We keep hearing from small workshops, print shops and parts stores that lift boxes, tools and stillages by hand because a powered truck is too dear and too big for them. I want a manual stacker: one person pushes it, lifts with it and sets the load on a bench or shelf, without mains or battery. It should take 400 kg centred 300 mm out from the fork heels, survive a static test at a third more, and refuse anything over 550 kg. Shelves go up to 1,350 mm. The stillages are 700 mm wide and 600 mm deep, open underneath, with an entry 650 mm wide and 100 mm high.

The user needs both hands free to steady the load while it goes up. Effort must stay under 450 N, with the full lift done in a minute and a half. Coming down, no faster than 0.6 m/s, and it stops when you let go. Any chain, rope or strap must break at no less than four times its working pull. The truck has to pass a 750 mm door and never stand taller than 2 m, even raised, because many customers work under a mezzanine. It parks in a bay 1.2 m deep and weighs under 100 kg, so a van's small tail lift can take it. Floors are hard and level, indoors, a bit dusty and oily. It mustn't roll off while someone is lifting.

We'd sell about 2,000 a year at a middling price, so watch the cost but don't make it flimsy. We're an ordinary metalworking firm: machining, fabrication, bending and painting in house, and the usual suppliers around us for castings, forgings, pressings, extrusions, plastics, rubber, plating, heat treatment and catalogue parts.

---

**What 400 kg does to a light truck**

The rated load is 3,924 N, acting 300 mm ahead of the fork heels. The truck may weigh only 100 kg, so it can't balance that load by its own weight. With front wheels close to the mast, the load would act about 330 mm ahead of them and need some 260 kg of ballast half a metre behind. The wheels must therefore go under the load.

Legs outside the stillage lose at the door: 700 mm plus two 44 mm legs is 788 mm. I run the legs inside the forks instead. Each fork is an inverted channel 102 mm wide, and its leg nests in it when down. The stillages are open underneath, so the legs can go in with the forks. The price is that a bench or shelf must leave the floor beneath it free for them.

The 100 mm entry then sets the front wheels. A 75 mm wheel sits in a steel box whose rim is 78.8 mm above the floor. Add a 4.4 mm gap and the 4.8 mm fork plate, and the fork top is at 88 mm. The rim stands 3.8 mm above the tyre, so a loaded fork that sags comes down on steel.

**Lifting with the hands free**

A hand winch would be cheap, but it occupies a hand. A foot pump leaves both free, and trapped oil holds the load between strokes.

A ram that lifts the forks directly needs a 1,412 mm stroke and would stand far above 2 m when raised. I put a chain wheel on the ram: the chain runs from a fixed crossbar, over the wheel and down to the carriage. The ram moves 706 mm and the forks twice that. The price is double force on the ram.

The ram is 25.4 mm in diameter. At full height its head stands about 800 mm above the gland with only the chain to steady it. Its buckling load as a cantilever is π² × 210,000 × 20,400 / (4 × 799²) = 16.6 kN, against 9.1 kN working force. A 20 mm ram would buckle at 6.4 kN.

The load alone needs 2 × 3,924 / 507 mm² = 15.5 MPa. The carriage's weight and the drag bring it to an estimated 18 MPa. That is high for a foot pump, but it keeps the cylinder slim. The pressure tube, 38.1 mm outside with a 3.2 mm wall, sees 18 × 31.7 / 6.4 = 89 MPa. The gap between it and the 60.3 mm outer tube is the reservoir.

**Pedal force against number of strokes**

The plunger is 18 mm in diameter and moves 19.6 mm, so each stroke raises the forks 19.7 mm. The full lift takes 72 strokes, or 72 s at one a second. A 16 mm plunger would need 91.

The plunger needs 18 MPa × 254 mm² = 4.6 kN, plus about 0.3 kN for its return spring. It acts 30 mm from the rocker's pivot and the foot about 404 mm, which gives about 365 N, or perhaps 380 N with friction. A 20 mm plunger would need 440 N before friction, too close to the limit.

Unfolded, the pedal reaches about 200 mm behind the push handle, in the way of the user's shins. It therefore folds up through 75 degrees, and a ball detent holds it at both ends.

The bottomed pedal lies 477 mm behind the guide posts, and a user may stand on it while the forks are empty. Casters close behind the mast, touching the floor only 160 mm behind the posts when swung forward, would let the truck tip backward at about 550 N. I set them 120 mm farther back, so they touch at 280 mm. The truck's 932 N then acts about 300 mm ahead of them and the foot 197 mm behind, so tipping takes 932 × 300 / 197 = 1.4 kN, the weight of a 145 kg user. The price is a longer truck, whose casters trail 190 mm behind the push handle. The user walks between them, in a gap of about 370 mm.

**Holding, refusing and lowering**

Two ball valves control the pump. A relief cone on a 4 mm seat, under 270 N of spring, opens at 270 / 12.57 = 21.5 MPa, or about 480 kg on the forks. It lies on the pump's side of the outlet ball, so the raised load never rests on it.

The lowering valve is a ball under a threaded core, turned by a knob at hand height. A torsion spring is meant to close it when the knob is released. A 1.2 mm orifice limits the speed: at 15.5 MPa and a flow coefficient of 0.6 it passes about 128 cm³/s, which lowers the forks at 0.5 m/s.

**Guiding a load that hangs out in front**

The load acts 363 mm ahead of the chain. Rollers 149 mm apart in height take that moment on two posts: 3,924 × 363 / 149 / 2 = 4.8 kN each. They run on needle bearings, and their waisted treads also guide the carriage sideways.

Each post takes a couple of 712 N·m. If one section took it all, a solid 31.75 mm bar of S355 would see 227 MPa. A tube of that diameter with a 3 mm wall would see 400 MPa, beyond yield. Both posts and the top loop are therefore one bent bar, hard-chromed as a running surface. Tubular rear posts, ties and the crossbar brace it.

The chain is 10B-1, which breaks at 22 kN, for an estimated pull of 4.3 kN. Half-inch chain at 17.8 kN would barely pass, and would fall to 3.5 times the pull at relief pressure.

**Legs and forks**

A front wheel carries about 1.7 kN. Where the bracket ends, 487 mm behind the wheel, the 44.45 × 3 mm square leg sees 1,700 × 487 / 6,000 = 138 MPa. Beyond the side plate, a fork sees 1,962 × 200 / 5,590 = 70 MPa.

A caster carries up to 1.5 kN when a 120 kg user stands on the pedal of the loaded truck. Its bracket arm then sees 1,500 × 89 / 2,560 = 52 MPa where it begins to deepen. A caster swung sideways also twists the arm, with about 85 MPa of shear.

**Making 2,000 a year**

This volume suits jigs better than large dies. Chassis, carriage and cylinder are MAG-welded from sawn tube, laser-cut plate and press-brake parts, then powder-coated. Bends keep a 7 mm inside radius in 4.76 mm plate. The mast is welded, then hard-chromed, with drain holes in its tubular handle.

The pump block is milled and cross-drilled before welding, with straight bores closed by plugs. Barrel and neck have widened bores where weld shrinkage would pinch them. Only small parts get tools: tyre, knob, pedal sleeve and the drawn chain-wheel cover. Chain, casters, bearings, seals, valve balls and fasteners are bought.

**Putting it together**

1. Weld and coat the chassis, then fit wheels and casters.
2. Build the cylinder with its valves, ram, pump and pedal, and set it on the chassis peg.
3. Slide the carriage onto the posts from below, before the mast meets the chassis.
4. Lower the mast, bolt its feet to the brackets, and bolt the cylinder's slotted ears to the crossbar.
5. Fit chain wheel, anchors, chain and covers. Trim the fork height at the anchor nuts, bleed the oil and set the relief valve.

**Check against the brief**

- 400 kg at 300 mm: the static hand calculations hold, with 227 MPa in the posts against a yield of 345, and the load lies inside the wheelbase. Fatigue at the mast's welds must still be worked out, and so must sideways tipping, as the front wheels stand only 405 mm apart. The raised ram has still to pass its overload test.
- A third more, static: to be tested. The posts reach about 303 MPa, and small spots at welds and bolt holes may yield. I expect under 1 mm of set at the mast top. Whether the buyer counts that as surviving is still to be asked; if not, ties and feet must be thicker.
- Refuses 550 kg: about 480 kg by calculation; set and tested on each truck.
- Shelf at 1,350 mm: met, 1,500 mm against 1,450 mm with the stillage's entry, if at least 80 mm is open under the shelf for the legs.
- Stillage entry: met, 565 mm wide over the side plates and 88 mm high, with 660 mm forks.
- Hands free, under 450 N, 90 s: met by calculation at about 380 N and 72 s. Whether the user can keep up one stroke a second, and reach past the mast to steady the load, is to be tested.
- Lowering at 0.6 m/s at most: 0.5 m/s estimated, to be tested. The spring is meant to close the valve on release; its torque against thread and seal friction isn't worked out yet.
- Chain factor of four: met, 5.1.
- Door of 750 mm: met, 567 mm with casters trailing and 670 mm with both swung outward.
- Height of 2 m: met, 1,728 mm lowered and 1,780 mm at the raised chain head.
- Bay of 1.2 m: met, 1,169 mm with the pedal folded.
- Under 100 kg: met by calculation, about 95 kg with chain and oil; to be weighed, as plates vary in thickness.
- Doesn't roll off: one caster has a brake; to be tested on an oily floor.
- Dust and oil: wipers guard ram and plunger, but the wheel and roller bearings need seals, which aren't in the model yet.
- Pushed by one person: the starting force with 400 kg remains to be calculated.
- Middling price: not costed; suppliers' quotes are needed before release.

One weak spot remains. The raised ram has a buckling factor of only 1.8, or about 1.4 with a third more load, before any play in its gland, so it needs an overload test at full height. That factor leaves out the chain, whose rear run is anchored level with the gland and pulls a swaying head back. With half the force thus aimed at the ram's root, buckling starts at 2.029² × 210,000 × 20,400 / 799² = 27.6 kN (2.029 solves tan u = −u), three times the working force. The test must show how much of this gland play and the mast's lean take away. If the ram fails it, it must be thicker, at the price of more strokes.

design.py (build123d, millimetres) builds the pieces and their assembly, and ends with product, the parts list, where each made piece names the folder of its shop programs. Its other words: bodies: what moves as one, the first standing still; joins: how the copies of a body hold; joints: a tree, each at 0 in the pose drawn; stops: copies that meet at the end of a range; couples: gears, screws, belts and cables; followers: pushed along until they touch; rolls: how it runs on the floor; springs: their two ends; cables: drawn only; order: each copy with the way it comes from, and how far; show: about six seconds of the product at work; along: threaded on before the wire is fixed; in_place: wound, tied or threaded where it sits; carries: the load of its use; yearly: how many are made in a year; spec: the ratings, loads, sizes and flows of such a product. Part 1 of 3:

FILE: design.py
"""Foot-pumped hydraulic stacker: 400 kg, forks from 88 to 1500. x = 0 on the guide posts, forks toward +x."""

from math import asin, atan, cos, degrees, hypot, pi, radians, sin, sqrt, tan

from build123d import *


T1, T3, T5, T6, T8, T10, T13 = 1.21, 3.04, 4.76, 6.35, 7.94, 9.53, 12.7  # sheet and plate gauges
BEND_R = {T3: 3.2, T5: 7}  # inside radii; S355 bears no tighter bend
SIDES = (-1, 1)
X, Y, Z = Vector(1, 0, 0), Vector(0, 1, 0), Vector(0, 0, 1)

# Chassis
LEG, LEG_Y, LEG_END, CLEARANCE = 44.45, 202.5, 535, 28
TUBE_WALL, TUBE_R = 3, 6
CROSS_X, CROSS_W = -20, 63.5
KNEE_X, KNEE_Z, LEG_TOP, CROSS_L = CROSS_X + LEG / 2, CLEARANCE + LEG / 2, CLEARANCE + LEG, 2 * LEG_Y - LEG
BRACKET_Y, BRACKET_TOP, BRACKET_FRONT, BRACKET_TOE = LEG_Y + LEG / 2 + T5, 212, CROSS_X + LEG, 105
LEG_L, UPRIGHT_L = LEG_END - KNEE_X, BRACKET_TOP - T5 - BEND_R[T5] - KNEE_Z  # each leg turns up inside its bracket
FLANGE, BOLT_X, BOLT_Y, BOLT_HOLE = 38, (-152, -52), 203, 9
WIDE_HOLE, FOOT_SLOT, EAR_SLOT = 10, 14, 18  # wide holes and slots take up the scatter between chassis, mast and cylinder
CASTER_X, CASTER_Y, BOSS_D, BOSS_L = -316, BRACKET_Y - T5 / 2, 31.75, 47  # so far back that a user standing on the pedal doesn't tip the truck
STOP_W, STOP_H = 34, 38
PEG_X, PEG_D, PEG_FIT, PEG_HOLE, PEG_OUT = 5, 12.7, 12.8, 13, 9
WHEEL_X, WHEEL_D, WHEEL_W = 592, 75, 32
BOX_END, BOX_H, BOX_DROP = 637, 50.8, WHEEL_D / 2 - CLEARANCE  # the box stands above its tyre, so a loaded fork comes down on steel
HUB_D, HUB_BORE, RIB_D, RIB_W = 60, 26, 63, 12  # a rib keys the tyre to the hub
BOSS_BORE, LOCK_WASHER = 16.5, 1.2  # for the caster's M16 stem
BEARING_D, BEARING_W, BEARING_FIT, SHIM = 32, 10, 0.02, 1.2  # bearing 6201
AXLE_D, AXLE_L, AXLE_HOLE = 11.97, 52, 12.1
CLIP_Z, CLIP_GROOVE, CLIP_W = LEG / 2 + 0.45, 9, 1.15  # groove for an E-clip DIN 6799 9
CASTER_D, CASTER_TRAIL, CASTER_W, CASTER_H = 125, 36, 54, BRACKET_TOP - BOSS_L
GUARD_L, GUARD_H, GUARD_DROP = 138, 24, 33
BRAKE_AT = (-CASTER_TRAIL + 4, -CASTER_W / 2, CASTER_D / 2 + 26)

# Mast
POST_D, POST_Y, MAST_TOP, HOOP_X, HOOP_R = 31.75, 248, 1712, -192, 63.5
INNER = POST_Y - POST_D / 2  # ties and feet lie against the inner sides of the posts
RAIL_D, RAIL_X = 25.4, -116
RAIL_WALL = 2.4
RAIL_Y, RAIL_L, COPE = INNER + RAIL_D / 2, MAST_TOP - BRACKET_TOP, 6
HANDLE_X, HANDLE_Z, HANDLE_R = -219, 1044, 50.8
DRAIN_D, DRAIN_AT = 4, 25  # plating drains
TIE_X, TIE_H, BAR_Z, BAR_H, BAR_W = -122, 50, 875, 44.45, 31.75
BAR_L = 2 * (INNER - T8)
FOOT_X, FOOT_H, FOOT_W = -176, 40, 42
LAP, WELD_SLOT, TIE_WELD, FOOT_WELD = 15, 13, 34, 16  # ties and feet lap the guide posts; they are welded through slots and for 16 along their edges, clear of the rollers' track
RING_D, RING_H, SPACER_D, SPACER_L, ANCHOR_HOLE = 25.4, 8, 18, BAR_H - 2 * T5, 12.5

# Carriage: heights from the top of the forks
FORK_Z, FORK_LOW, FORK_HIGH = 752, 88, 1500
HEEL, FORK_L, FORK_W, FORK_H, FORK_TIP, FORK_TAPER, HALF_W = 88, 660, 102, 48, 30, 255, 270
BACK_H = 168
BEAM, BEAM_Z = 38.1, 44
GUSSET_W, GUSSET_TOP, GUSSET_TOE, GUSSET_Y = 50, 50, 10, HALF_W - FORK_W + T5 / 2  # gussets cradle the beam and take the thrust of the forks' inner flanges
ROLLER_D, ROLLER_WAIST, ROLLER_W, ROLLER_GROOVE, ROLLER_SPAN = 44, 35, 24, POST_D / 2 + 0.1, 149
NEEDLE_D, NEEDLE_W, RACE_D, RACE_BORE, RACE_W = 26, 16, 20, 17, 20.5  # needle bearing HK 2016 on an inner ring, for 4.9 kN on each roller
ROLLER_X = (POST_D + ROLLER_WAIST) / 2
ROLLERS = [(-ROLLER_X, ROLLER_SPAN), (ROLLER_X, 0)]
STUB_D, STUB_COLLAR, STUB_TAP, FLOAT = RACE_BORE - 0.02, 28, 15, 0.75  # each roller floats along its axle to find its post
END_WASHER_D, END_WASHER_T, SUNK_HEAD = 30, 4, 13.44  # for a countersunk screw ISO 10642 M6
RECESS = ROLLER_W - RACE_W + 2 * FLOAT
NEEDLE_Z = ROLLER_W / 2 - RECESS - NEEDLE_W - 0.3
STUB_STEP = HALF_W - POST_Y - ROLLER_W / 2 - FLOAT
STUB_L = STUB_STEP + RACE_W - 0.3  # the washer clamps the inner ring
KEEPER_D, KEEPER_L, KEEPERS = 15.875, 30, [(26.5, ROLLER_SPAN), (-26.5, 27)]

# Cylinder: the block's origin lies in its top face, on the ram's axis
RAM_X, RAM_D = -23, 25.4
RAM_L, RAM_FOOT_D, RAM_FOOT_L, RAM_FOOT_FLAT = 795, 31, 60, 13.5  # the foot clears the tube where welds shrink it, and oil passes its flat
RAM_SCREW_SEAT, RAM_SCREW_HOLE, RAM_SCREW_BORE, RAM_TAP = 12, 10.2, 18, ((0, 0, 0), Z, 8.5, 27, 10, 1.5, 22)
RAM_LEAD = [(RAM_D / 2, RAM_L - 1.5), (RAM_D / 2 - 0.45, RAM_L)]  # lead-in for the seals
RAM_DOWN, RAM_UP = (FORK_Z - FORK_LOW) / 2, (FORK_HIGH - FORK_Z) / 2
BLOCK_H, REAR, FRONT, NEAR, FAR = 31.75, -101, 39, -61.6, 40
BLOCK_TOP = LEG_TOP + BLOCK_H
TANK_D, TANK_L, NECK_D, GLAND_HEAD = 60.325, 796, 47, 9
INNER_D, INNER_L, CYLINDER_WALL = 38.1, 752, 3.2  # pressure tube inside the reservoir
FILLER_Y, FILLER_Z, FILLER_D, FILLER_L, FILLER_HOLE, FILLER_TAP = 25.7, 725, 15.875, 26, 16, 12.5  # boss for an M10 x 1 breather, 180 above the highest oil level
NECK_L, NECK_BORE, NECK_SOCKET, NECK_THREAD, NECK_MOUTH = 65, 40, 8, (18, 39), 2.2  # the bore is wide under the closing weld; its chamfer takes an O-ring 39 x 2
GLAND_THREAD, GLAND_PITCH, GLAND_THREAD_L, GLAND_BORE = 39, 1.5, 16, 25.9
GLAND_Z = RAM_FOOT_L + RAM_DOWN + RAM_UP  # the ram's foot meets the gland at full height
NECK_Z = INNER_L - NECK_SOCKET
GLAND_SEAT = NECK_Z + NECK_L - GLAND_Z
GLAND_L = GLAND_SEAT + GLAND_HEAD
SPANNER_HOLES = [((0, side * NECK_D / 2, GLAND_SEAT + 4), -side * Y, 4, 4) for side in SIDES]
RAM_CUP, RAM_CUP_Z, CUP_PLAY, RAM_WIPER = (31.75, 6.35), 24, 0.7, (33, 4)  # a U-cup and a wiper: outside, height
WEAR_RING, WEAR_RING_Z = (28.6, 9.5), (4, 35)  # two nylon rings guide the ram
GLAND_GROOVES = [(RAM_CUP[0], RAM_CUP_Z, RAM_CUP_Z + RAM_CUP[1] + CUP_PLAY), *[(WEAR_RING[0], z, z + WEAR_RING[1] + 0.2) for z in WEAR_RING_Z]]
BAR_X = RAM_X - TANK_D / 2
EAR_Y, EAR_H, EAR_END = 45, 40, 60  # ears that bolt the cylinder to the crossbar

# Chain 10B-1 and its head
PITCH, LINKS, CHAIN_R, CHAIN_ROLLER, CHAIN_PIN = 15.875, 65, 48, 10.16, 5.08
SHEAVE_D, SHEAVE_W, SHEAVE_HUB, SHEAVE_L, SHEAVE_BORE = 2 * CHAIN_R - CHAIN_ROLLER, 9, 30, 16, 18
YOKE_X, YOKE_Y, YOKE_SLOT, SLOT_DEPTH, SOCKET_Z, SKIRT, YOKE_PIN = 31.75, 38.1, 16.5, 50, 56, 68, 16
COVER_R, COVER_H, COVER_BOSS, COVER_SEAM, COVER_SCREW_Z, COVER_HOLE, COVER_FLARE = 59, 14, 19, 0.8, 35, 6.6, 6
YOKE_SOCKET, YOKE_SCREW_Z = 25.5, (SKIRT + SOCKET_Z) / 2
RAM_Z = BLOCK_TOP + RAM_DOWN + RAM_FOOT_L
HEAD_Z = RAM_Z + RAM_L + SOCKET_Z
REAR_FALL = 412
FRONT_FALL = LINKS * PITCH - pi * CHAIN_R - REAR_FALL
ANCHOR_D, ANCHOR_TIP, ANCHOR_HEAD, ANCHOR_L, TONGUE, TONGUE_L, ANCHOR_EYE = 15.5, 7, 15, 105, 12.6, 9, 5.2  # for a 10B-1 connecting link
ANCHOR_RELIEF, GLAND_RELIEF, RELIEF_W = 9.6, 36.6, 4.15  # thread reliefs

# Pump and pedal
PUMP_X, PIVOT_X, PIVOT_Z, ARM, ARM_ANGLE, SWING, FOLD = -98, -73, 215, 30, 37, 40, 75
PRESS_X, PRESS_Z = -ARM * cos(radians(ARM_ANGLE)), ARM * sin(radians(ARM_ANGLE))
STROKE = PRESS_Z - ARM * sin(radians(ARM_ANGLE - SWING))
PRESS_D, PRESS_W, PRESS_BORE = 24, 30, 14  # roller on a wrapped bush 12 x 14 x 25
PLUNGER_D, PLUNGER_L, PLUNGER_HEAD, PLUNGER_HEAD_L, PLUNGER_LEAD = 17.95, 66, 22, 30, 1.5
CAP_D, CAP_H, CAP_T, CAP_BORE, CAP_HOLE = 44, 9, 4, 41.5, 18.5
CAP_Z = PIVOT_Z + PRESS_Z - PRESS_D / 2 - PLUNGER_HEAD_L
BARREL_D, BARREL_BORE, BARREL_FLANGE, BARREL_SEAT = 32, 18, 41, 7  # the spring's seat stands clear above the weld
BARREL_RELIEF = (19, 16)  # the bore is widened where the weld shrinks it
BARREL_L = CAP_Z - CAP_T - STROKE - BLOCK_TOP  # the cap meets the barrel at the end of the stroke
PUMP_CUP, PUMP_CUP_Z, PUMP_WIPER = (22, 4), BARREL_L - 13, (24, 3.5)  # a U-cup and a wiper
PUMP_GROOVE = (PUMP_CUP[0], PUMP_CUP_Z, PUMP_CUP_Z + PUMP_CUP[1] + CUP_PLAY)
PUMP_SPRING = (41, 3.6, CAP_Z - CAP_T - BLOCK_TOP - BARREL_SEAT)  # outside, wire, fitted length
STEM_X, STEM_Z, STEM_D, STEM_L, STEM_NECK = -10, 33, 31.75, 60, 25.4
LUG_Y = 23.4
FOLD_X, FOLD_Z = PIVOT_X + STEM_X, 345
STEM_TOP = FOLD_Z - PIVOT_Z - STEM_Z
SEAT_D, SEAT_BORE, SEAT_Y, DOG_PIN, DOG_L, DETENT_Y = 34.925, 26.3, (-22, 42), 10, 11, 20  # dogs and detent of the folding pedal
JOURNAL_D, JOURNAL_END, HUB_END, CIRCLIP = 26, -27, 70, (24.9, 1.3)  # groove for a circlip DIN 471 26
DOG_Y, END_PLAY = SEAT_Y[1] - DOG_L / 2, 0.3
DETENT_D, DETENT_L, DETENT_BALL, DETENT_NOSE, NOTCH, ACCESS = 10, 19, 6, 12.5, 5, 10.5  # a ball plunger in the axle, set through the seat
NOTCHES = [Y.rotate(Axis.Z, -angle) for angle in (0, FOLD)]  # it holds the pedal stowed and unfolded
DETENT_R = sqrt(SEAT_BORE**2 - NOTCH**2) / 2 - sqrt(DETENT_BALL**2 - NOTCH**2) / 2
LEVER_D, LEVER_Y, LEVER_L, LEVER_LEAN, LEVER_R, LEVER_END, LEVER_START = 22.225, 53, 345, 13, 45, -21, 10
SLEEVE_D, SLEEVE_L, SLEEVE_RIM, SLEEVE_END, SLEEVE_BORE, SLEEVE_FLUTES = 32, 96, 38, 4, LEVER_D - 1.2, 14

# Valves in the block: depths from its sides
LEVEL, FEED_LEVEL, RETURN_LEVEL, SUMP_D, SUMP = -21, -24.5, -13, 28, 2
INLET_Y, GALLERY_Y, DRAIN_Y, STRAINER_X, BARREL_PORT_Y = -12, 12, -29, -50, -6.5
CHAMBER_D, CHAMBER_L, GALLERY_L, BALL_D, BALL_SEAT, PORT_D = 10.5, 38, 99, 8, 6, 5
TANK_PORT, PORT_R, SUCTION_X = 4, 26, -4  # the reservoir's ports lie 5 outside the pressure tube, clear of its weld
FEED_L, ORIFICE = 21, 1.2  # with the knob full open the forks sink at 0.5 m/s under rated load, and at 0.1 m/s empty
PLUG_L, PLUG_WASHER, SPOT_D, SPOT, POINT = 12, 1.5, 19.5, 0.5, tan(radians(31))  # each sealing ring lies on a spot face
PLUG_TIP = SPOT - PLUG_WASHER + PLUG_L
BALL_RISE = sqrt(BALL_D**2 - BALL_SEAT**2) / 2
BALL_DEPTH = CHAMBER_L + (CHAMBER_D - BALL_SEAT) / 2 * POINT - BALL_RISE
CHECK_SPRING, BALL_STOP = (7, 0.5, BALL_DEPTH - BALL_RISE - PLUG_TIP), (5, 20)  # a pin guides each spring and limits the ball's lift
BALL_TRAVEL = BALL_DEPTH - BALL_D / 2 - PLUG_TIP - BALL_STOP[1]
STRAINER_DEPTH = 43
RELIEF_D, RELIEF_SEAT, RELIEF_TRAVEL, RELIEF_SPRING, RELIEF_SCREW_L = 12.5, 4, 1.2, (12, 2.3, 20.5), 20
RELIEF_DEPTH = CHAMBER_L + (RELIEF_D - RELIEF_SEAT) / 2 * POINT
SPINDLE_D, SPINDLE_COLLAR, SPINDLE_NECK, SPINDLE_SEAT = 7, 12, 4, 8
SPINDLE_CONE = [(RELIEF_SEAT / 2 - 1, -1), (SPINDLE_D / 2, (SPINDLE_D - RELIEF_SEAT) / 2)]
SPINDLE_L = SPINDLE_SEAT + RELIEF_SPRING[2] - RELIEF_TRAVEL

# Lowering valve: heights along its leaning axis, from the block's top
VALVE_X, VALVE_Y, VALVE_LEAN, VALVE_TURN, VALVE_PITCH = 9, -46, 12, 90, 1.5
VALVE_SEAT, VALVE_SEAT_Z, VALVE_BALL, VALVE_BORE, SPOT_FACE = 2.5, -17.5, 4, 8, -2.2  # on so small a seat the oil lifts the ball with 105 N at most
VALVE_BALL_Z, VALVE_LIFT = VALVE_SEAT_Z + sqrt(VALVE_BALL**2 - VALVE_SEAT**2) / 2, VALVE_PITCH * VALVE_TURN / 360
PIPE_D, PIPE_SEAT, PIPE_TOP, PIPE_TAP, PIPE_REAM, PIPE_FLATS, PIPE_HEX = 19.05, SPOT_FACE + PLUG_WASHER, 31, 17, 29, 17, 9
NOSE_D, NOSE_PITCH, NOSE_END, NOSE_BORE, NOSE_RELIEF, NOSE_TAP = 12, 1, -9, 6.5, (10.5, 2), 11.5  # the pipe screws into the block once that is welded
CORE_D, CORE_PIN, CORE_TIP, CORE_SEAL, CORE_GROOVE, CORE_THREAD, CORE_HEAD, CORE_TOP = 7.92, 6, 5, 9, (5.5, 2), (21, 34), 15.5, 57  # for an O-ring 5.5 x 1.5
ROD_D, ROD_HOLE, ROD_Z, ROD_TOP, ROD_PIN, ROD_PIN_AT = 11.112, 11.2, 43, 715, 3, (8, 15)
ROD_PINS = (ROD_Z + ROD_PIN_AT[0], ROD_TOP - ROD_PIN_AT[1])
STAY_Z, STAY_L, STOP_PIN_R, STOP_PIN_ANGLE, STOP_PIN = 280, 62, 18, 30, 6  # the rod's guide and its quarter-turn stop
COLLAR_D, COLLAR_L, COLLARS = 23.812, 12, (262, 338)
SCREW_ANGLE = STOP_PIN_ANGLE - degrees(asin((3 + STOP_PIN / 2) / STOP_PIN_R)) - VALVE_TURN
COIL_R, COIL_WIRE, COIL_PITCH, COIL_Z, COIL_LEGS, HOOK_R, HOOK_L = 7.5, 2, 3.7, 287, (20, 10), 4, 14
COIL_START = STOP_PIN_ANGLE + 90 - degrees(asin((COIL_R + COIL_WIRE / 2 + STOP_PIN / 2) / STOP_PIN_R))
HOOK_AT = hypot(COIL_R, COIL_LEGS[1] + HOOK_R)
COIL_ANGLE = 13 * 360 + SCREW_ANGLE + degrees(asin((3 + COIL_WIRE / 2) / HOOK_AT) - atan((COIL_LEGS[1] + HOOK_R) / COIL_R)) - COIL_START
KNOB_D, KNOB_H, KNOB_WALL, KNOB_HUB, KNOB_L, KNOB_LOBES, KNOB_SOCKET = 58, 18, 3, 18, 30, 6, 23
KNOB_FOOT = KNOB_H - KNOB_L
KNOB_HOLES = [((0, 0, KNOB_FOOT), Z, ROD_HOLE, KNOB_SOCKET), ((KNOB_HUB / 2, 0, KNOB_FOOT + KNOB_SOCKET - ROD_PIN_AT[1]), -X, ROD_PIN, KNOB_HUB + 1)]

PUMP_DX, LEAN = PUMP_X - RAM_X, tan(radians(VALVE_LEAN))
RETURN_X, FEED_X = VALVE_X - RETURN_LEVEL * LEAN, VALVE_X - FEED_LEVEL * LEAN
SUCTION_PORT, RETURN_PORT, FEED_PORT = -sqrt(PORT_R**2 - SUCTION_X**2), -sqrt(PORT_R**2 - RETURN_X**2), -6
VALVE_AT, VALVE_AXIS = Vector(VALVE_X, VALVE_Y, 0), Vector(-LEAN, 0, 1).normalized()
BLOCK_PORTS = {  # drill: x, y, depth
    TANK_PORT: [(SUCTION_X, SUCTION_PORT, 20), (RETURN_X, RETURN_PORT, 12), (12, FEED_PORT, 24)],  # suction, return, lowering feed
    PORT_D: [(PUMP_DX, BARREL_PORT_Y, 20), (-5, 9, 20)]}  # barrel, delivery
# Oil runs from the reservoir along the drain gallery, through strainer and inlet valve to the barrel, and through the outlet valve to the ram.
# The relief valve vents the barrel to the drain gallery, so the raised load never stands on it.
INLET_AT, OUTLET_AT, GALLERY_AT, DRAIN_MOUTH = (REAR, INLET_Y, LEVEL), (PUMP_DX, FAR, LEVEL), (REAR, GALLERY_Y, LEVEL), (REAR, DRAIN_Y, LEVEL)
RELIEF_AT, STRAINER_AT, FEED_AT, RETURN_AT = (PUMP_DX, NEAR, LEVEL), (STRAINER_X, NEAR, LEVEL), (FEED_X, NEAR, FEED_LEVEL), (RETURN_X, NEAR, RETURN_LEVEL)
PLUG_THREAD, SMALL_THREAD = (12, 1.5, 14), (8, 1, 10)
BLOCK_SPOTS = [(INLET_AT, X), (GALLERY_AT, X), (OUTLET_AT, -Y), (RELIEF_AT, Y), (STRAINER_AT, Y)]
BLOCK_BORES = [  # mouth, way, drill, depth, and the thread's size, pitch and depth
    (INLET_AT, X, CHAMBER_D, CHAMBER_L, *PLUG_THREAD), (INLET_AT, X, BALL_SEAT, STRAINER_X - REAR + 3),
    (GALLERY_AT, X, CHAMBER_D, GALLERY_L, *PLUG_THREAD), (DRAIN_MOUTH, X, CHAMBER_D, GALLERY_L, *PLUG_THREAD),
    (OUTLET_AT, -Y, CHAMBER_D, CHAMBER_L, *PLUG_THREAD), (OUTLET_AT, -Y, BALL_SEAT, FAR - INLET_Y - 1),
    (RELIEF_AT, Y, RELIEF_D, CHAMBER_L, 14, 1.5, 18), (RELIEF_AT, Y, RELIEF_SEAT, INLET_Y - NEAR - 4.5),
    (STRAINER_AT, Y, CHAMBER_D, STRAINER_DEPTH, *PLUG_THREAD), (STRAINER_AT, Y, PORT_D, INLET_Y - NEAR),
    (FEED_AT, Y, 7, FEED_L, *SMALL_THREAD), (FEED_AT, Y, PORT_D, FEED_PORT - NEAR + 1, 6, 1, FEED_L + 12),
    (RETURN_AT, Y, 7, 13, *SMALL_THREAD), (RETURN_AT, Y, PORT_D, RETURN_PORT - NEAR + 1)]
PEG_BORE = ((PEG_X - RAM_X, 0, -BLOCK_H), Z, PEG_HOLE, PEG_OUT + 2)
VALVE_CHAMBER = NOSE_D - NOSE_PITCH
VALVE_BORES = [(VALVE_CHAMBER, -VALVE_SEAT_Z - (VALVE_CHAMBER - VALVE_SEAT) / 2 * POINT, NOSE_D, NOSE_PITCH, NOSE_TAP), (VALVE_SEAT, 23)]

BASE = (Align.CENTER, Align.CENTER, Align.MIN)
CUT = Mode.SUBTRACT


# Features

def rod(d, z0, z1, mode=Mode.ADD):
    with Locations((0, 0, min(z0, z1))):
        Cylinder(d / 2, abs(z1 - z0), align=BASE, mode=mode)


def bore(d, z0, z1):
    rod(d, z0, z1, CUT)


def groove(d, z, width, outside):
    """A turned groove from z upward."""
    with Locations((0, 0, z)):
        add(tube(outside + 2, d, width), mode=CUT)

def bevel(d, z, size=0.5):
    """Chamfers the round edge of diameter d at height z."""
    chamfer([e for e in edges().filter_by(GeomType.CIRCLE) if abs(2 * e.radius - d) + abs(e.arc_center.Z - z) < 0.001], size)


def drilled(mouth, way, d, depth, thread=0, pitch=0, thread_depth=0):
    """A drilled hole with its point; a thread is drawn at its major diameter."""
    with Locations(Plane(mouth, z_dir=way).location):
        rod(d, 0, depth, CUT)
        with Locations((0, 0, depth)):
            Cone(d / 2, 0, d / 2 * POINT, align=BASE, mode=CUT)
        if thread:
            bore(thread, 0, thread_depth)


def through(middle, way, d, length=100):
    with Locations(Plane(middle, z_dir=way).location):
        Cylinder(d / 2, length, mode=CUT)

def outline(*corners, holes=()):
    """A flat shape from corners (x, y, and a radius if rounded) and holes (x, y, d, and a length if slotted along y)."""
    with BuildSketch() as flat:
        Polygon(*[corner[:2] for corner in corners], align=None)
        for x, y, *radius in corners:
            if radius:
                fillet(flat.vertices().sort_by_distance((x, y, 0))[0], *radius)
        for x, y, d, *length in holes:
            with Locations((x, y)):
                if length:
                    SlotOverall(*length, d, rotation=90, mode=CUT)
                else:
                    Circle(d / 2, mode=CUT)
    return flat.sketch


def plate(flat, t, flanges=()):
    """Sheet with square flanges. A flange stands on the right of its line: start, end, heights along it, holes."""
    with BuildPart() as sheet:
        extrude(flat, t, dir=Z)
        for start, end, heights, holes in flanges:
            r, run = BEND_R[t], Vector(end) - Vector(start)
            out = run.normalized().cross(Z)
            with BuildSketch(Plane(Vector(end) + Z * (r + t), out, -run)):
                Circle(r + t)
                Circle(r, mode=CUT)
                Rectangle(r + t, r + t, align=(Align.MIN, Align.MAX), mode=Mode.INTERSECT)
            extrude(amount=run.length)
            with BuildSketch(Plane(Vector(start) + out * r, run, out)):
                add(outline((0, r + t), (run.length, r + t), *heights[::-1], holes=holes))
            extrude(amount=t)
    return sheet.part


def tube(d, inside, length):
    with BuildPart() as part:
        rod(d, 0, length)
        if inside:
            bore(inside, 0, length)
    return part.part


def box_tube(w, h, length):
    with BuildPart() as part:
        with BuildSketch(Plane.XY.offset(-length / 2)):
            RectangleRounded(w, h, TUBE_R)
            RectangleRounded(w - 2 * TUBE_WALL, h - 2 * TUBE_WALL, TUBE_R - TUBE_WALL, mode=CUT)
        extrude(amount=length)
    return part.part


def bent(corners, radius, d, wall=0):
    with BuildPart() as part:
        with BuildLine() as path:
            FilletPolyline(*corners, radius=radius)
        with BuildSketch(Plane(corners[0], z_dir=Vector(corners[1]) - Vector(corners[0]))):
            Circle(d / 2)
            if wall:
                Circle(d / 2 - wall, mode=CUT)
        sweep(path=path.wire())
    return part.part


def revolved(*corners):
    """Corners (radius, z, and a radius if rounded) turned about z."""
    revolve(Plane.XZ * outline(*corners), Axis.Z)


# Chassis

def mitred_tube(length):
    with BuildPart() as part:
        with Locations((0, 0, (length - LEG) / 2)):
            add(box_tube(LEG, LEG, length + LEG))
        split(bisect_by=Plane((0, 0, 0), z_dir=X + Z))
    return part.part


def make_leg():
    return mitred_tube(LEG_L)


def make_upright():
    return mitred_tube(UPRIGHT_L)


def make_cross_member():
    with BuildPart() as part:
        add(box_tube(CROSS_W, LEG, CROSS_L))
        through((PEG_X - CROSS_X - CROSS_W / 2, 0, 0), Y, PEG_FIT)
    return part.part


def make_peg():
    return tube(PEG_D, 0, LEG + PEG_OUT)


def make_wheel_box():
    reach = BOX_END - LEG_END
    with BuildPart() as part:
        with BuildSketch(Plane.XY.offset(-BOX_DROP)):
            RectangleRounded(2 * reach, LEG, BEND_R[T5] + T5)
            RectangleRounded(2 * (reach - T5), LEG - 2 * T5, BEND_R[T5], mode=CUT)
            Rectangle(reach, LEG, align=(Align.MIN, Align.CENTER), mode=Mode.INTERSECT)
        extrude(amount=BOX_H)
        through((WHEEL_X - LEG_END, 0, 0), Y, AXLE_HOLE)
    return part.part


def bracket_blank():
    rear, top, front = CASTER_X + BOSS_D / 2, BRACKET_TOP - BEND_R[T5] - T5, BRACKET_FRONT
    flat = outline((rear, top), (rear, CASTER_H), (CASTER_X + 53, CASTER_H, 10), (-52, 106, 10), (CROSS_X, LEG_TOP - 25, 10), (CROSS_X, CLEARANCE),
                   (BRACKET_TOE, CLEARANCE, 3), (BRACKET_TOE, LEG_TOP, 3), (front, LEG_TOP, 12), (front, top))
    return flat, T5, [((front, top), (rear, top), [(0, FLANGE), (front - rear, FLANGE)], [(front - x, BRACKET_Y - BOLT_Y, WIDE_HOLE) for x in BOLT_X])]


def make_far_bracket():
    return plate(*bracket_blank())


def make_near_bracket():
    return mirror(make_far_bracket(), Plane.XY)


def post_stop_blank():
    return outline((0, 0), (STOP_W, 0, 2), (STOP_W, STOP_H, 2), (0, STOP_H)), T6


def make_post_stop():
    return plate(*post_stop_blank())


def make_caster_boss():
    return tube(BOSS_D, BOSS_BORE, BOSS_L)


def make_wheel_hub():
    with BuildPart() as part:
        rod(HUB_D, -WHEEL_W / 2, WHEEL_W / 2)
        rod(RIB_D, -RIB_W / 2, RIB_W / 2)
        bore(HUB_BORE, -WHEEL_W / 2, WHEEL_W / 2)
        for side in SIDES:
            bore(BEARING_D - BEARING_FIT, side * (WHEEL_W / 2 - BEARING_W), side * WHEEL_W / 2)
            bevel(BEARING_D - BEARING_FIT, side * WHEEL_W / 2)
    return part.part


def make_tyre():
    half, crown = WHEEL_W / 2, WHEEL_D / 2
    with BuildPart() as part:
        revolved((HUB_D / 2, -half), (crown - 0.3, -half, 3), (crown, 0), (crown - 0.3, half, 3), (HUB_D / 2, half))
        bore(RIB_D, -RIB_W / 2, RIB_W / 2)
    return part.part


def make_axle():
    with BuildPart() as part:
        rod(AXLE_D, -AXLE_L / 2, AXLE_L / 2)
        for side in SIDES:
            bevel(AXLE_D, side * AXLE_L / 2)
            groove(CLIP_GROOVE, side * (CLIP_Z + CLIP_W / 2) - CLIP_W / 2, CLIP_W, AXLE_D)
    return part.part


def toe_guard_blank():
    end, low, high, reach = GUARD_L / 2 - BEND_R[T3] - T3, -GUARD_DROP, GUARD_H - GUARD_DROP, CASTER_W / 2 + T3
    flat = outline((-end, low), (end, low), (end, high), (24, high, 10), (9, 12, 9), (-9, 12, 9), (-24, high, 10), (-end, high), holes=[(0, 0, 10.5)])
    heights = [(0, reach), (GUARD_H, reach)]
    return flat, T3, [((end, low), (end, high), heights, []), ((-end, high), (-end, low), heights, [])]


def make_toe_guard():
    return plate(*toe_guard_blank())


# Mast

HOOP = [(0, -POST_Y, CLEARANCE), (0, -POST_Y, MAST_TOP), (HOOP_X, -POST_Y, MAST_TOP), (HOOP_X, POST_Y, MAST_TOP), (0, POST_Y, MAST_TOP), (0, POST_Y, CLEARANCE)]
HANDLE = [(-COPE, -RAIL_Y, 0), (HANDLE_X - RAIL_X, -RAIL_Y, 0), (HANDLE_X - RAIL_X, RAIL_Y, 0), (-COPE, RAIL_Y, 0)]


def make_guide_hoop():
    return bent(HOOP, HOOP_R, POST_D)


def make_rear_post():
    with BuildPart() as part:
        add(tube(RAIL_D, RAIL_D - 2 * RAIL_WALL, RAIL_L - COPE))
        through((0, POST_Y - RAIL_Y, RAIL_L), X, POST_D)
    return part.part


def make_handle():
    with BuildPart() as part:
        add(bent(HANDLE, HANDLE_R, RAIL_D, RAIL_WALL))
        for side in SIDES:
            through((0, side * RAIL_Y, 0), Z, RAIL_D)
            drilled((-DRAIN_AT, side * RAIL_Y, -RAIL_D / 2), Z, DRAIN_D, 5)
    return part.part


def tie_blank():
    half = TIE_H / 2
    return outline((TIE_X, -half, 2), (LAP, -half, 2), (LAP, half, 2), (TIE_X, half, 2), holes=[(0, 0, WELD_SLOT, TIE_WELD)]), T8


def make_tie():
    return plate(*tie_blank())


def make_crossbar():
    with BuildPart() as part:
        Box(BAR_W, BAR_L, BAR_H, align=(Align.MAX, Align.CENTER, Align.CENTER))
        with Locations((-T5, 0, 0)):
            Box(BAR_W, BAR_L, BAR_H - 2 * T5, align=(Align.MAX, Align.CENTER, Align.CENTER), mode=CUT)
        through((RAM_X - CHAIN_R - BAR_X, 0, 0), Z, ANCHOR_HOLE)
        for side in SIDES:
            through((0, side * EAR_Y, 0), X, BOLT_HOLE)
    return part.part


def make_anchor_boss():
    with BuildPart() as part:
        rod(RING_D, 0, RING_H)
        rod(SPACER_D, 0, SPACER_L)
        bore(ANCHOR_HOLE, 0, SPACER_L)
    return part.part


def foot_blank():
    root, half, floor = BEND_R[T5] + T5, WELD_SLOT / 2, FOOT_H - FOOT_WELD
    flat = outline((FOOT_X, root), (LAP, root), (LAP, FOOT_H, 2), (half, FOOT_H), (half, floor, 4), (-half, floor, 4), (-half, FOOT_H), (-123, FOOT_H, 10), (FOOT_X, 24, 3))
    slots = [(x - FOOT_X, INNER - BOLT_Y, WIDE_HOLE, FOOT_SLOT) for x in BOLT_X]
    return flat, T5, [((FOOT_X, root), (LAP, root), [(0, FOOT_W), (LAP - FOOT_X, FOOT_W)], slots)]


def make_far_foot():
    return plate(*foot_blank())


def make_near_foot():
    return mirror(make_far_foot(), Plane.XY)


# Carriage

def side_plate_blank():
    top, ear = ROLLER_SPAN + 22, ROLLER_SPAN - 22
    return outline((-4, -FORK_H, 4), (188, -FORK_H, 2), (188, -4, 2), (HEEL, -4, 4), (HEEL, top, 3), (-58, top, 21), (-58, ear, 21), (-18.5, ear, 10),
                   (-18.5, 44, 14), (-53, 44, 5), (-57, 32, 8)), T13


def make_side_plate():
    return plate(*side_plate_blank())


def fork_blank():
    half = FORK_W / 2 - BEND_R[T5] - T5
    flat = outline((0, -half), (FORK_L, -half), (FORK_L, half), (0, half))
    return flat, T5, [((0, -half), (FORK_L, -half), [(0, FORK_H), (FORK_L - FORK_TAPER, FORK_H), (FORK_L, FORK_TIP)], []),
                      ((FORK_L, half), (0, half), [(0, FORK_TIP), (FORK_TAPER, FORK_H), (FORK_L, FORK_H)], [])]


def make_fork():
    return plate(*fork_blank())


def back_blank():
    top, inner = BACK_H - BEND_R[T5] - T5, HALF_W - FORK_W
    # The lower edge closes the forks' flanges and is notched over the legs and brackets
    edge = [(inner - 40, 0), (inner - 10, -FORK_H), (inner + 8, -FORK_H), (inner + 8, -10, 4), (BRACKET_Y + 5, -10, 4), (BRACKET_Y + 5, -FORK_H), (HALF_W, -FORK_H), (HALF_W, top)]
    flat = outline(*edge, *[(-x, *rest) for x, *rest in edge[::-1]])
    return flat, T5, [((HALF_W, top), (-HALF_W, top), [(0, FLANGE), (2 * HALF_W, FLANGE)], [])]


def make_back():
    return plate(*back_blank())


def make_beam():
    return box_tube(BEAM, BEAM, 2 * HALF_W)


def gusset_blank():
    seat = BEAM_Z - BEAM / 2
    return outline((0, -FORK_H), (0, seat), (-BEAM, seat, TUBE_R - 1), (-BEAM, GUSSET_TOP), (-GUSSET_W, GUSSET_TOP, 3), (-GUSSET_W, seat - 10, 10), (-GUSSET_TOE, -FORK_H, 3)), T6


def make_gusset():
    return plate(*gusset_blank())


def chain_lug_blank():
    root = HEEL - T5 - RAM_X - CHAIN_R
    return outline((-15, -18, 10), (20, -40, 10), (root, -40), (root, 40), (20, 40, 10), (-15, 18, 10), holes=[(0, 0, ANCHOR_HOLE)]), T10


def make_chain_lug():
    return plate(*chain_lug_blank())


def make_roller_axle():
    with BuildPart() as part:
        rod(STUB_D, 0, STUB_L)
        rod(STUB_COLLAR, 0, STUB_STEP)
        bevel(STUB_D, STUB_L)
        drilled((0, 0, STUB_L), -Z, 5, STUB_TAP + 3, 6, 1, STUB_TAP)
    return part.part


def make_retaining_pin():
    return tube(KEEPER_D, 0, KEEPER_L)


def make_guide_roller():
    with BuildPart() as part:
        rod(ROLLER_D, -ROLLER_W / 2, ROLLER_W / 2)
        Torus(ROLLER_WAIST / 2 + ROLLER_GROOVE, ROLLER_GROOVE, mode=CUT)
        bore(RACE_D + 1, -ROLLER_W / 2, ROLLER_W / 2)
        bore(NEEDLE_D - BEARING_FIT, NEEDLE_Z, ROLLER_W / 2)
        bore(END_WASHER_D + 1, ROLLER_W / 2 - RECESS, ROLLER_W / 2)
        bevel(NEEDLE_D - BEARING_FIT, ROLLER_W / 2 - RECESS)
    return part.part


# Cylinder

def make_pump_block():
    with BuildPart() as part:
        with Locations((REAR, NEAR, 0)):
            Box(FRONT - REAR, FAR - NEAR, BLOCK_H, align=(Align.MIN, Align.MIN, Align.MAX))
        bore(SUMP_D, -SUMP, 0)
        for d, ports in BLOCK_PORTS.items():
            for x, y, depth in ports:
                drilled((x, y, 0), -Z, d, depth)
        for mouth, way in BLOCK_SPOTS:
            through(mouth, way, SPOT_D, 2 * SPOT)
        for hole in (*BLOCK_BORES, PEG_BORE):
            drilled(*hole)
        through(VALVE_AT + VALVE_AXIS * (SPOT_FACE + 5), VALVE_AXIS, SPOT_D, 10)
        for hole in VALVE_BORES:
            drilled(VALVE_AT, -VALVE_AXIS, *hole)
    return part.part


def make_pressure_tube():
    return tube(INNER_D, INNER_D - 2 * CYLINDER_WALL, INNER_L)


def make_reservoir_tube():
    with BuildPart() as part:
        add(tube(TANK_D, TANK_D - 2 * CYLINDER_WALL, TANK_L))
        through((0, TANK_D / 2, FILLER_Z), Y, FILLER_HOLE, FILLER_HOLE)
    return part.part


def make_filler_boss():
    with BuildPart() as part:
        add(tube(FILLER_D, 9, FILLER_L))
        bore(10, FILLER_L - FILLER_TAP, FILLER_L)
    return part.part


def closing_plate_blank():
    with BuildSketch() as flat:
        Circle(TANK_D / 2)
        Circle(NECK_D / 2 + 0.15, mode=CUT)
    return flat.sketch, T5


def make_closing_plate():
    return plate(*closing_plate_blank())


def make_neck():
    with BuildPart() as part:
        rod(NECK_D, 0, NECK_L)
        bore(GLAND_THREAD - GLAND_PITCH, 0, NECK_L)
        bore(INNER_D + 0.2, 0, NECK_SOCKET)
        bore(GLAND_THREAD, *NECK_THREAD)
        bore(NECK_BORE, NECK_THREAD[1], NECK_L)
        bevel(NECK_BORE, NECK_L, NECK_MOUTH)
    return part.part


def make_gland():
    with BuildPart() as part:
        rod(GLAND_THREAD, 0, GLAND_THREAD_L)
        rod(GLAND_THREAD - 0.1, GLAND_THREAD_L, GLAND_SEAT)
        rod(NECK_D, GLAND_SEAT, GLAND_L)
        bevel(GLAND_THREAD, 0, 1.2)
        bevel(NECK_D, GLAND_L, 1)
        groove(GLAND_RELIEF, GLAND_THREAD_L, RELIEF_W, GLAND_THREAD)
        bore(GLAND_BORE, 0, GLAND_L)
        bevel(GLAND_BORE, 0, 1)
        for seat in GLAND_GROOVES:
            bore(*seat)
        bore(RAM_WIPER[0], GLAND_L - RAM_WIPER[1], GLAND_L)
        for hole in SPANNER_HOLES:
            drilled(*hole)
    return part.part


def make_ram():
    with BuildPart() as part:
        revolved((0, 0), (RAM_D / 2, 0), *RAM_LEAD, (0, RAM_L))
        drilled(*RAM_TAP)
    return part.part


def make_ram_foot():
    with BuildPart() as part:
        rod(RAM_FOOT_D, 0, RAM_FOOT_L)
        bevel(RAM_FOOT_D, RAM_FOOT_L)
        bore(RAM_SCREW_HOLE, 0, RAM_FOOT_L)
        bore(RAM_SCREW_BORE, 0, RAM_FOOT_L - RAM_SCREW_SEAT)
        split(bisect_by=Plane.YZ.offset(RAM_FOOT_FLAT), keep=Keep.BOTTOM)
    return part.part


def ear_blank():
    root = sqrt((TANK_D / 2) ** 2 - (TANK_D / 2 - T10) ** 2)
    return outline((root, -EAR_H / 2), (EAR_END, -EAR_H / 2, 6), (EAR_END, EAR_H / 2, 6), (root, EAR_H / 2), holes=[(EAR_Y, 0, WIDE_HOLE, EAR_SLOT)]), T10


def make_ear():
    return plate(*ear_blank())


def pivot_lug_blank():
    root = RAM_X - sqrt((TANK_D / 2) ** 2 - LUG_Y**2) - PIVOT_X
    return outline((-13, -13, 12), (root, -13), (root, 47), (14, 47, 12), (-13, 4, 12), holes=[(0, 0, AXLE_HOLE)]), T6


def make_pivot_lug():
    return plate(*pivot_lug_blank())


# Chain drive

def make_anchor():
    with BuildPart() as part:
        rod(ANCHOR_D, -ANCHOR_HEAD, ANCHOR_TIP)
        rod(12, -ANCHOR_L, -ANCHOR_HEAD)
        bevel(12, -ANCHOR_L, 1.2)
        bevel(ANCHOR_D, ANCHOR_TIP, 1)
        groove(ANCHOR_RELIEF, -ANCHOR_HEAD - RELIEF_W, RELIEF_W, 12)
        with Locations(*[(0, side * (TONGUE / 2 + 5), -TONGUE_L) for side in SIDES]):
            Box(20, 10, 20, align=BASE, mode=CUT)
        through((0, 0, 0), Y, ANCHOR_EYE)
    return part.part

def make_chain_wheel():
    with BuildPart() as part:
        rod(SHEAVE_D, -SHEAVE_W / 2, SHEAVE_W / 2)
        rod(SHEAVE_HUB, -SHEAVE_L / 2, SHEAVE_L / 2)
        bore(SHEAVE_BORE, -SHEAVE_L / 2, SHEAVE_L / 2)
        for side in SIDES:
            bevel(SHEAVE_D, side * SHEAVE_W / 2, 1)
    return part.part


def make_wheel_pin():
    half = YOKE_Y / 2 - 0.25
    with BuildPart() as part:
        rod(YOKE_PIN - 0.04, -half, half)
        for side in SIDES:
            bevel(YOKE_PIN - 0.04, side * half)
    return part.part

def make_yoke():
    with BuildPart() as part:
        Box(YOKE_X, YOKE_Y, SKIRT, align=(Align.CENTER, Align.CENTER, Align.MAX))
        Cylinder(YOKE_X / 2, YOKE_Y, rotation=(90, 0, 0))
        with BuildSketch(Plane.YZ):
            SlotOverall(2 * SLOT_DEPTH, YOKE_SLOT, rotation=90)
        extrude(amount=YOKE_X, both=True, mode=CUT)
        through((0, 0, 0), Y, YOKE_PIN)
        through((0, 0, -COVER_SCREW_Z), Y, 6)
        bore(YOKE_SOCKET, -SKIRT, -SOCKET_Z)
        through((0, YOKE_Y / 2, -YOKE_SCREW_Z), Y, 6, YOKE_Y / 2)
    return part.part


def cover_form(inset, skirt=SKIRT):
    """The cover's outer form, or its inner one: an arch with a raised middle over the yoke, which flares downward."""
    top, step, slant = YOKE_Y / 2 + T1 - inset, COVER_H - inset, inset * tan(radians(22.5))
    arch = outline((0, 0), (COVER_R - inset, 0), (COVER_R - inset, step, 5.5 - inset), (0, step))
    middle = outline((0, 0), (2 * COVER_BOSS, 0), (2 * COVER_BOSS, step), (COVER_BOSS + top - step - slant, step, 4 + inset), (COVER_BOSS - slant, top, 5 - inset), (0, top))
    with BuildPart() as form:
        Box(0.75 * COVER_BOSS, skirt, top, align=(Align.MIN, Align.MAX, Align.MIN))
        for half, flare in ((arch, 0), (middle, COVER_FLARE)):
            section = Plane.XZ.rotated((0, 0, flare)) * half
            revolve(section, Axis.Z, 90 - flare)
            extrude(section, 2 * skirt, dir=-Y.rotate(Axis.Z, flare))
        split(bisect_by=Plane.XZ.offset(skirt), keep=Keep.BOTTOM)
        mirror(about=Plane.YZ)
    return form.part


def make_cover():
    with BuildPart() as part:
        add(cover_form(0))
        add(cover_form(T1), mode=CUT)
        split(bisect_by=Plane.XY.offset(COVER_SEAM / 2))
        through((0, -COVER_SCREW_Z, 0), Z, COVER_HOLE)
    return part.part


# Pump and pedal

def make_barrel():
    with BuildPart() as part:
        rod(BARREL_FLANGE, 0, BARREL_SEAT)
        rod(BARREL_D, 0, BARREL_L)
        bevel(BARREL_D, BARREL_L)
        bore(BARREL_BORE, 0, BARREL_L)
        bore(BARREL_RELIEF[0], 0, BARREL_RELIEF[1])
        bore(*PUMP_GROOVE)
        bore(PUMP_WIPER[0], BARREL_L - PUMP_WIPER[1], BARREL_L)
    return part.part


def make_plunger():
    with BuildPart() as part:
        rod(PLUNGER_D, -PLUNGER_L, 0)
        rod(PLUNGER_HEAD, 0, PLUNGER_HEAD_L)
        bevel(PLUNGER_D, -PLUNGER_L, PLUNGER_LEAD)
        bevel(PLUNGER_HEAD, PLUNGER_HEAD_L)
    return part.part


def make_spring_cap():
    with BuildPart() as part:
        rod(CAP_D, -CAP_H, 0)
        bevel(CAP_D, 0, 1.5)
        bore(CAP_BORE, -CAP_H, -CAP_T)
        bore(CAP_HOLE, -CAP_H, 0)
    return part.part


def make_spring(outside, wire, length):
    return tube(outside, outside - 2 * wire, length)


def cheek_blank():
    nose = RAM_X - sqrt((TANK_D / 2) ** 2 - (STEM_D / 2) ** 2) - PIVOT_X  # meets the reservoir at the top of the stroke
    return outline((-7, -15, 12), (13, -10, 10), (nose, 34, 6), (nose, 46, 4), (0, 62, 6), (-20, 62, 6), (PRESS_X - 14, PRESS_Z - 3, 10),
                   holes=[(0, 0, AXLE_HOLE), (PRESS_X, PRESS_Z, AXLE_HOLE)]), T6


def make_cheek():
    return plate(*cheek_blank())


def make_rocker_stem():
    with BuildPart() as part:
        rod(STEM_D, 0, STEM_L)
        bevel(STEM_D, STEM_L, 1.5)
        rod(STEM_NECK, STEM_L, STEM_TOP - 13)
        through((0, 0, STEM_TOP), Y, SEAT_D)
    return part.part


def make_pressure_roller():
    with BuildPart() as part:
        rod(PRESS_D, -PRESS_W / 2, PRESS_W / 2)
        bore(PRESS_BORE, -PRESS_W / 2, PRESS_W / 2)
        for side in SIDES:
            bevel(PRESS_D, side * PRESS_W / 2)
    return part.part


def make_pedal_seat():
    with BuildPart() as part:
        rod(SEAT_D, *SEAT_Y)
        bore(SEAT_BORE, *SEAT_Y)
        with BuildSketch(Plane.XY.offset(SEAT_Y[1])):  # the axle's cross pin swings between two dogs
            for third in range(4):
                Rectangle(2 * SEAT_D, DOG_PIN, rotation=-FOLD * third / 3)
        extrude(amount=-DOG_L, mode=CUT)
        for way in NOTCHES:
            through(way * SEAT_D / 2 + Z * DETENT_Y, way, NOTCH, SEAT_D / 2)
        through((0, -SEAT_D / 2, DETENT_Y), Y, ACCESS, SEAT_D / 2)
    return part.part


def make_pedal_axle():
    with BuildPart() as part:
        rod(JOURNAL_D, JOURNAL_END, HUB_END)
        rod(SEAT_D, SEAT_Y[1] + END_PLAY, HUB_END)
        bevel(JOURNAL_D, JOURNAL_END, 1)
        bevel(SEAT_D, HUB_END, 1)
        groove(CIRCLIP[0], SEAT_Y[0] - END_PLAY - CIRCLIP[1], CIRCLIP[1], JOURNAL_D)
        through((0, 0, DOG_Y), X, DOG_PIN)
        through((0, 0, DETENT_Y), Y, DETENT_D)
    return part.part


LEVER = [(0, LEVER_START * sin(radians(LEVER_LEAN)), LEVER_START * cos(radians(LEVER_LEAN))), (0, LEVER_L * tan(radians(LEVER_LEAN)), LEVER_L), (0, LEVER_END - LEVER_Y, LEVER_L)]


def make_pedal_lever():
    with BuildPart() as part:
        add(bent(LEVER, LEVER_R, LEVER_D))
        through((0, 0, 0), Y, SEAT_D)
    return part.part


def make_pedal_sleeve():
    grip, outer, rim = SLEEVE_BORE / 2, SLEEVE_D / 2, SLEEVE_RIM / 2
    with BuildPart() as part:
        revolved((0, -SLEEVE_END), (outer - 0.5, -SLEEVE_END, 3), (outer + 0.5, SLEEVE_L - 6, 0.5), (rim - 0.1, SLEEVE_L - 6, 1.5), (rim, SLEEVE_L),
                 (grip, SLEEVE_L), (grip, 0), (0, 0))
        with PolarLocations(outer + 0.5, SLEEVE_FLUTES):
            rod(2.6, -SLEEVE_END, SLEEVE_L - 10, CUT)
    return part.part


# Valves

def make_relief_spindle():
    with BuildPart() as part:
        revolved((0, SPINDLE_CONE[0][1]), *SPINDLE_CONE, (SPINDLE_D / 2, SPINDLE_L), (0, SPINDLE_L))
        rod(SPINDLE_COLLAR, SPINDLE_NECK, SPINDLE_SEAT)
    return part.part


def make_guide_pipe():
    with BuildPart() as part:
        rod(PIPE_D, PIPE_SEAT, PIPE_TOP)
        rod(NOSE_D, NOSE_END, PIPE_SEAT)
        bevel(NOSE_D, NOSE_END, 0.7)
        groove(NOSE_RELIEF[0], PIPE_SEAT - NOSE_RELIEF[1], NOSE_RELIEF[1], NOSE_D)
        bore(NOSE_BORE, NOSE_END, PIPE_TOP)
        drilled((0, 0, PIPE_TOP), -Z, VALVE_BORE - 0.2, PIPE_REAM + 1)
        bore(VALVE_BORE, PIPE_TOP - PIPE_REAM, PIPE_TOP)
        drilled((0, 0, PIPE_TOP), -Z, 8.5, PIPE_TAP + 2.5, 10, VALVE_PITCH, PIPE_TAP)
        with BuildSketch(Plane.XY.offset(PIPE_TOP)):
            Circle(PIPE_D)
            RegularPolygon(PIPE_FLATS / 2, 6, major_radius=False, mode=CUT)
        extrude(amount=-PIPE_HEX, mode=CUT)
    return part.part


def make_valve_core():
    tip = VALVE_BALL_Z + VALVE_BALL / 2
    with BuildPart() as part:
        rod(CORE_PIN, tip, CORE_TIP)
        bevel(CORE_PIN, tip)
        rod(CORE_D, CORE_TIP, CORE_THREAD[1] + RELIEF_W)
        rod(10, *CORE_THREAD)
        rod(CORE_HEAD, CORE_THREAD[1] + RELIEF_W, CORE_TOP)
        bevel(10, CORE_THREAD[0], 0.8)
        groove(CORE_GROOVE[0], CORE_SEAL - CORE_GROOVE[1] / 2, CORE_GROOVE[1], CORE_D)
        drilled((0, 0, CORE_TOP), -Z, ROD_HOLE, CORE_TOP - ROD_Z)
        through((0, 0, ROD_PINS[0]), X, ROD_PIN)
    return part.part


def make_lowering_rod():
    with BuildPart() as part:
        rod(ROD_D, ROD_Z, ROD_TOP)
        for z in ROD_PINS:
            through((0, 0, z), X, ROD_PIN)
    return part.part


STOP_PIN_AT = (STOP_PIN_R * cos(radians(STOP_PIN_ANGLE)), STOP_PIN_R * sin(radians(STOP_PIN_ANGLE)))


def stay_blank():
    edge = -VALVE_Y - TANK_D / 2
    return outline((-12, -12, 10), (24, -12, 10), (STAY_L, edge - 10, 3), (STAY_L, edge), (-12, edge, 10), holes=[(0, 0, ROD_HOLE + 0.8), (*STOP_PIN_AT, STOP_PIN)]), T5


def make_stay():
    return plate(*stay_blank())


def make_collar():
    with BuildPart() as part:
        add(tube(COLLAR_D, ROD_HOLE, COLLAR_L))
        through((COLLAR_D / 2, 0, COLLAR_L / 2), X, 6, COLLAR_D)
    return part.part


def make_valve_spring():
    rise = COIL_PITCH * COIL_ANGLE / 360
    last = Rot(0, 0, COIL_ANGLE) * Pos(COIL_R, 0, rise)
    knee = COIL_LEGS[1] + HOOK_R
    with BuildPart() as part:
        with BuildLine():
            coil = Helix(COIL_PITCH, rise, COIL_R)
        with BuildSketch(Plane(coil @ 0, z_dir=coil % 0)):
            Circle(COIL_WIRE / 2)
        sweep(path=coil, is_frenet=True)
        with Locations((COIL_R, 0.2, 0)):
            Cylinder(COIL_WIRE / 2 - 0.03, COIL_LEGS[0] + 0.2, rotation=(90, 0, 0), align=BASE)
        add(last * bent([(0, -0.2, 0), (0, knee, 0), (0, knee, HOOK_R + HOOK_L)], HOOK_R, COIL_WIRE - 0.06))
    return part.part


def knob_form(inset):
    """The lobed grip from z = 0 upward, with two degrees of draft."""
    r, top, draft = KNOB_D / 2 - inset, KNOB_H - inset, tan(radians(2))
    with BuildPart() as form:
        revolved((0, 0), (r, 0), (r - top * draft, top, 6 - inset), (0, top))
        with PolarLocations(KNOB_D / 2 + 7, KNOB_LOBES):
            Cone(11 + inset, 11 + inset + KNOB_H * draft, KNOB_H, align=BASE, mode=CUT)
    return form.part


def make_knob(holes=KNOB_HOLES):
    with BuildPart() as part:
        add(knob_form(0))
        add(knob_form(KNOB_WALL), mode=CUT)
        with Locations((0, 0, KNOB_FOOT)):
            Cone(KNOB_HUB / 2 - 0.5, KNOB_HUB / 2, KNOB_L - KNOB_WALL, align=BASE)
            Cone(ROD_HOLE / 2 - 0.3, ROD_HOLE / 2 - 0.6, KNOB_L - KNOB_WALL, align=BASE, mode=CUT)
        bore(16, KNOB_H - 0.5, KNOB_H)
        for hole in holes:
            drilled(*hole)
    return part.part


# Bought parts, drawn simply

def hexagon(flats, z0, z1, mode=Mode.ADD):
    with BuildSketch(Plane.XY.offset(z0)) as flat:
        RegularPolygon(flats / 2, 6, major_radius=False)
    extrude(flat.sketch, z1 - z0, mode=mode)


def make_bolt(d, length, flats, head):
    with BuildPart() as part:
        hexagon(flats, 0, head)
        rod(d, -length, 0)
    return part.part


def make_screw(d, length, head_d, head, key):
    """A socket screw or plug; with no head, a set screw."""
    with BuildPart() as part:
        rod(d, -length, 0)
        if head:
            rod(head_d, 0, head)
        hexagon(key, head - 0.7 * key, head, CUT)
    return part.part


def make_end_washer():
    with BuildPart() as part:
        add(tube(END_WASHER_D, 6.6, END_WASHER_T))
        bevel(6.6, END_WASHER_T, (SUNK_HEAD - 6.6) / 2)
    return part.part


def make_countersunk_screw(d, length, key):
    with BuildPart() as part:
        revolved((0, -length), (d / 2, -length), (d / 2, (d - SUNK_HEAD) / 2), (SUNK_HEAD / 2, 0), (0, 0))
        hexagon(key, -0.6 * key, 0, CUT)
    return part.part
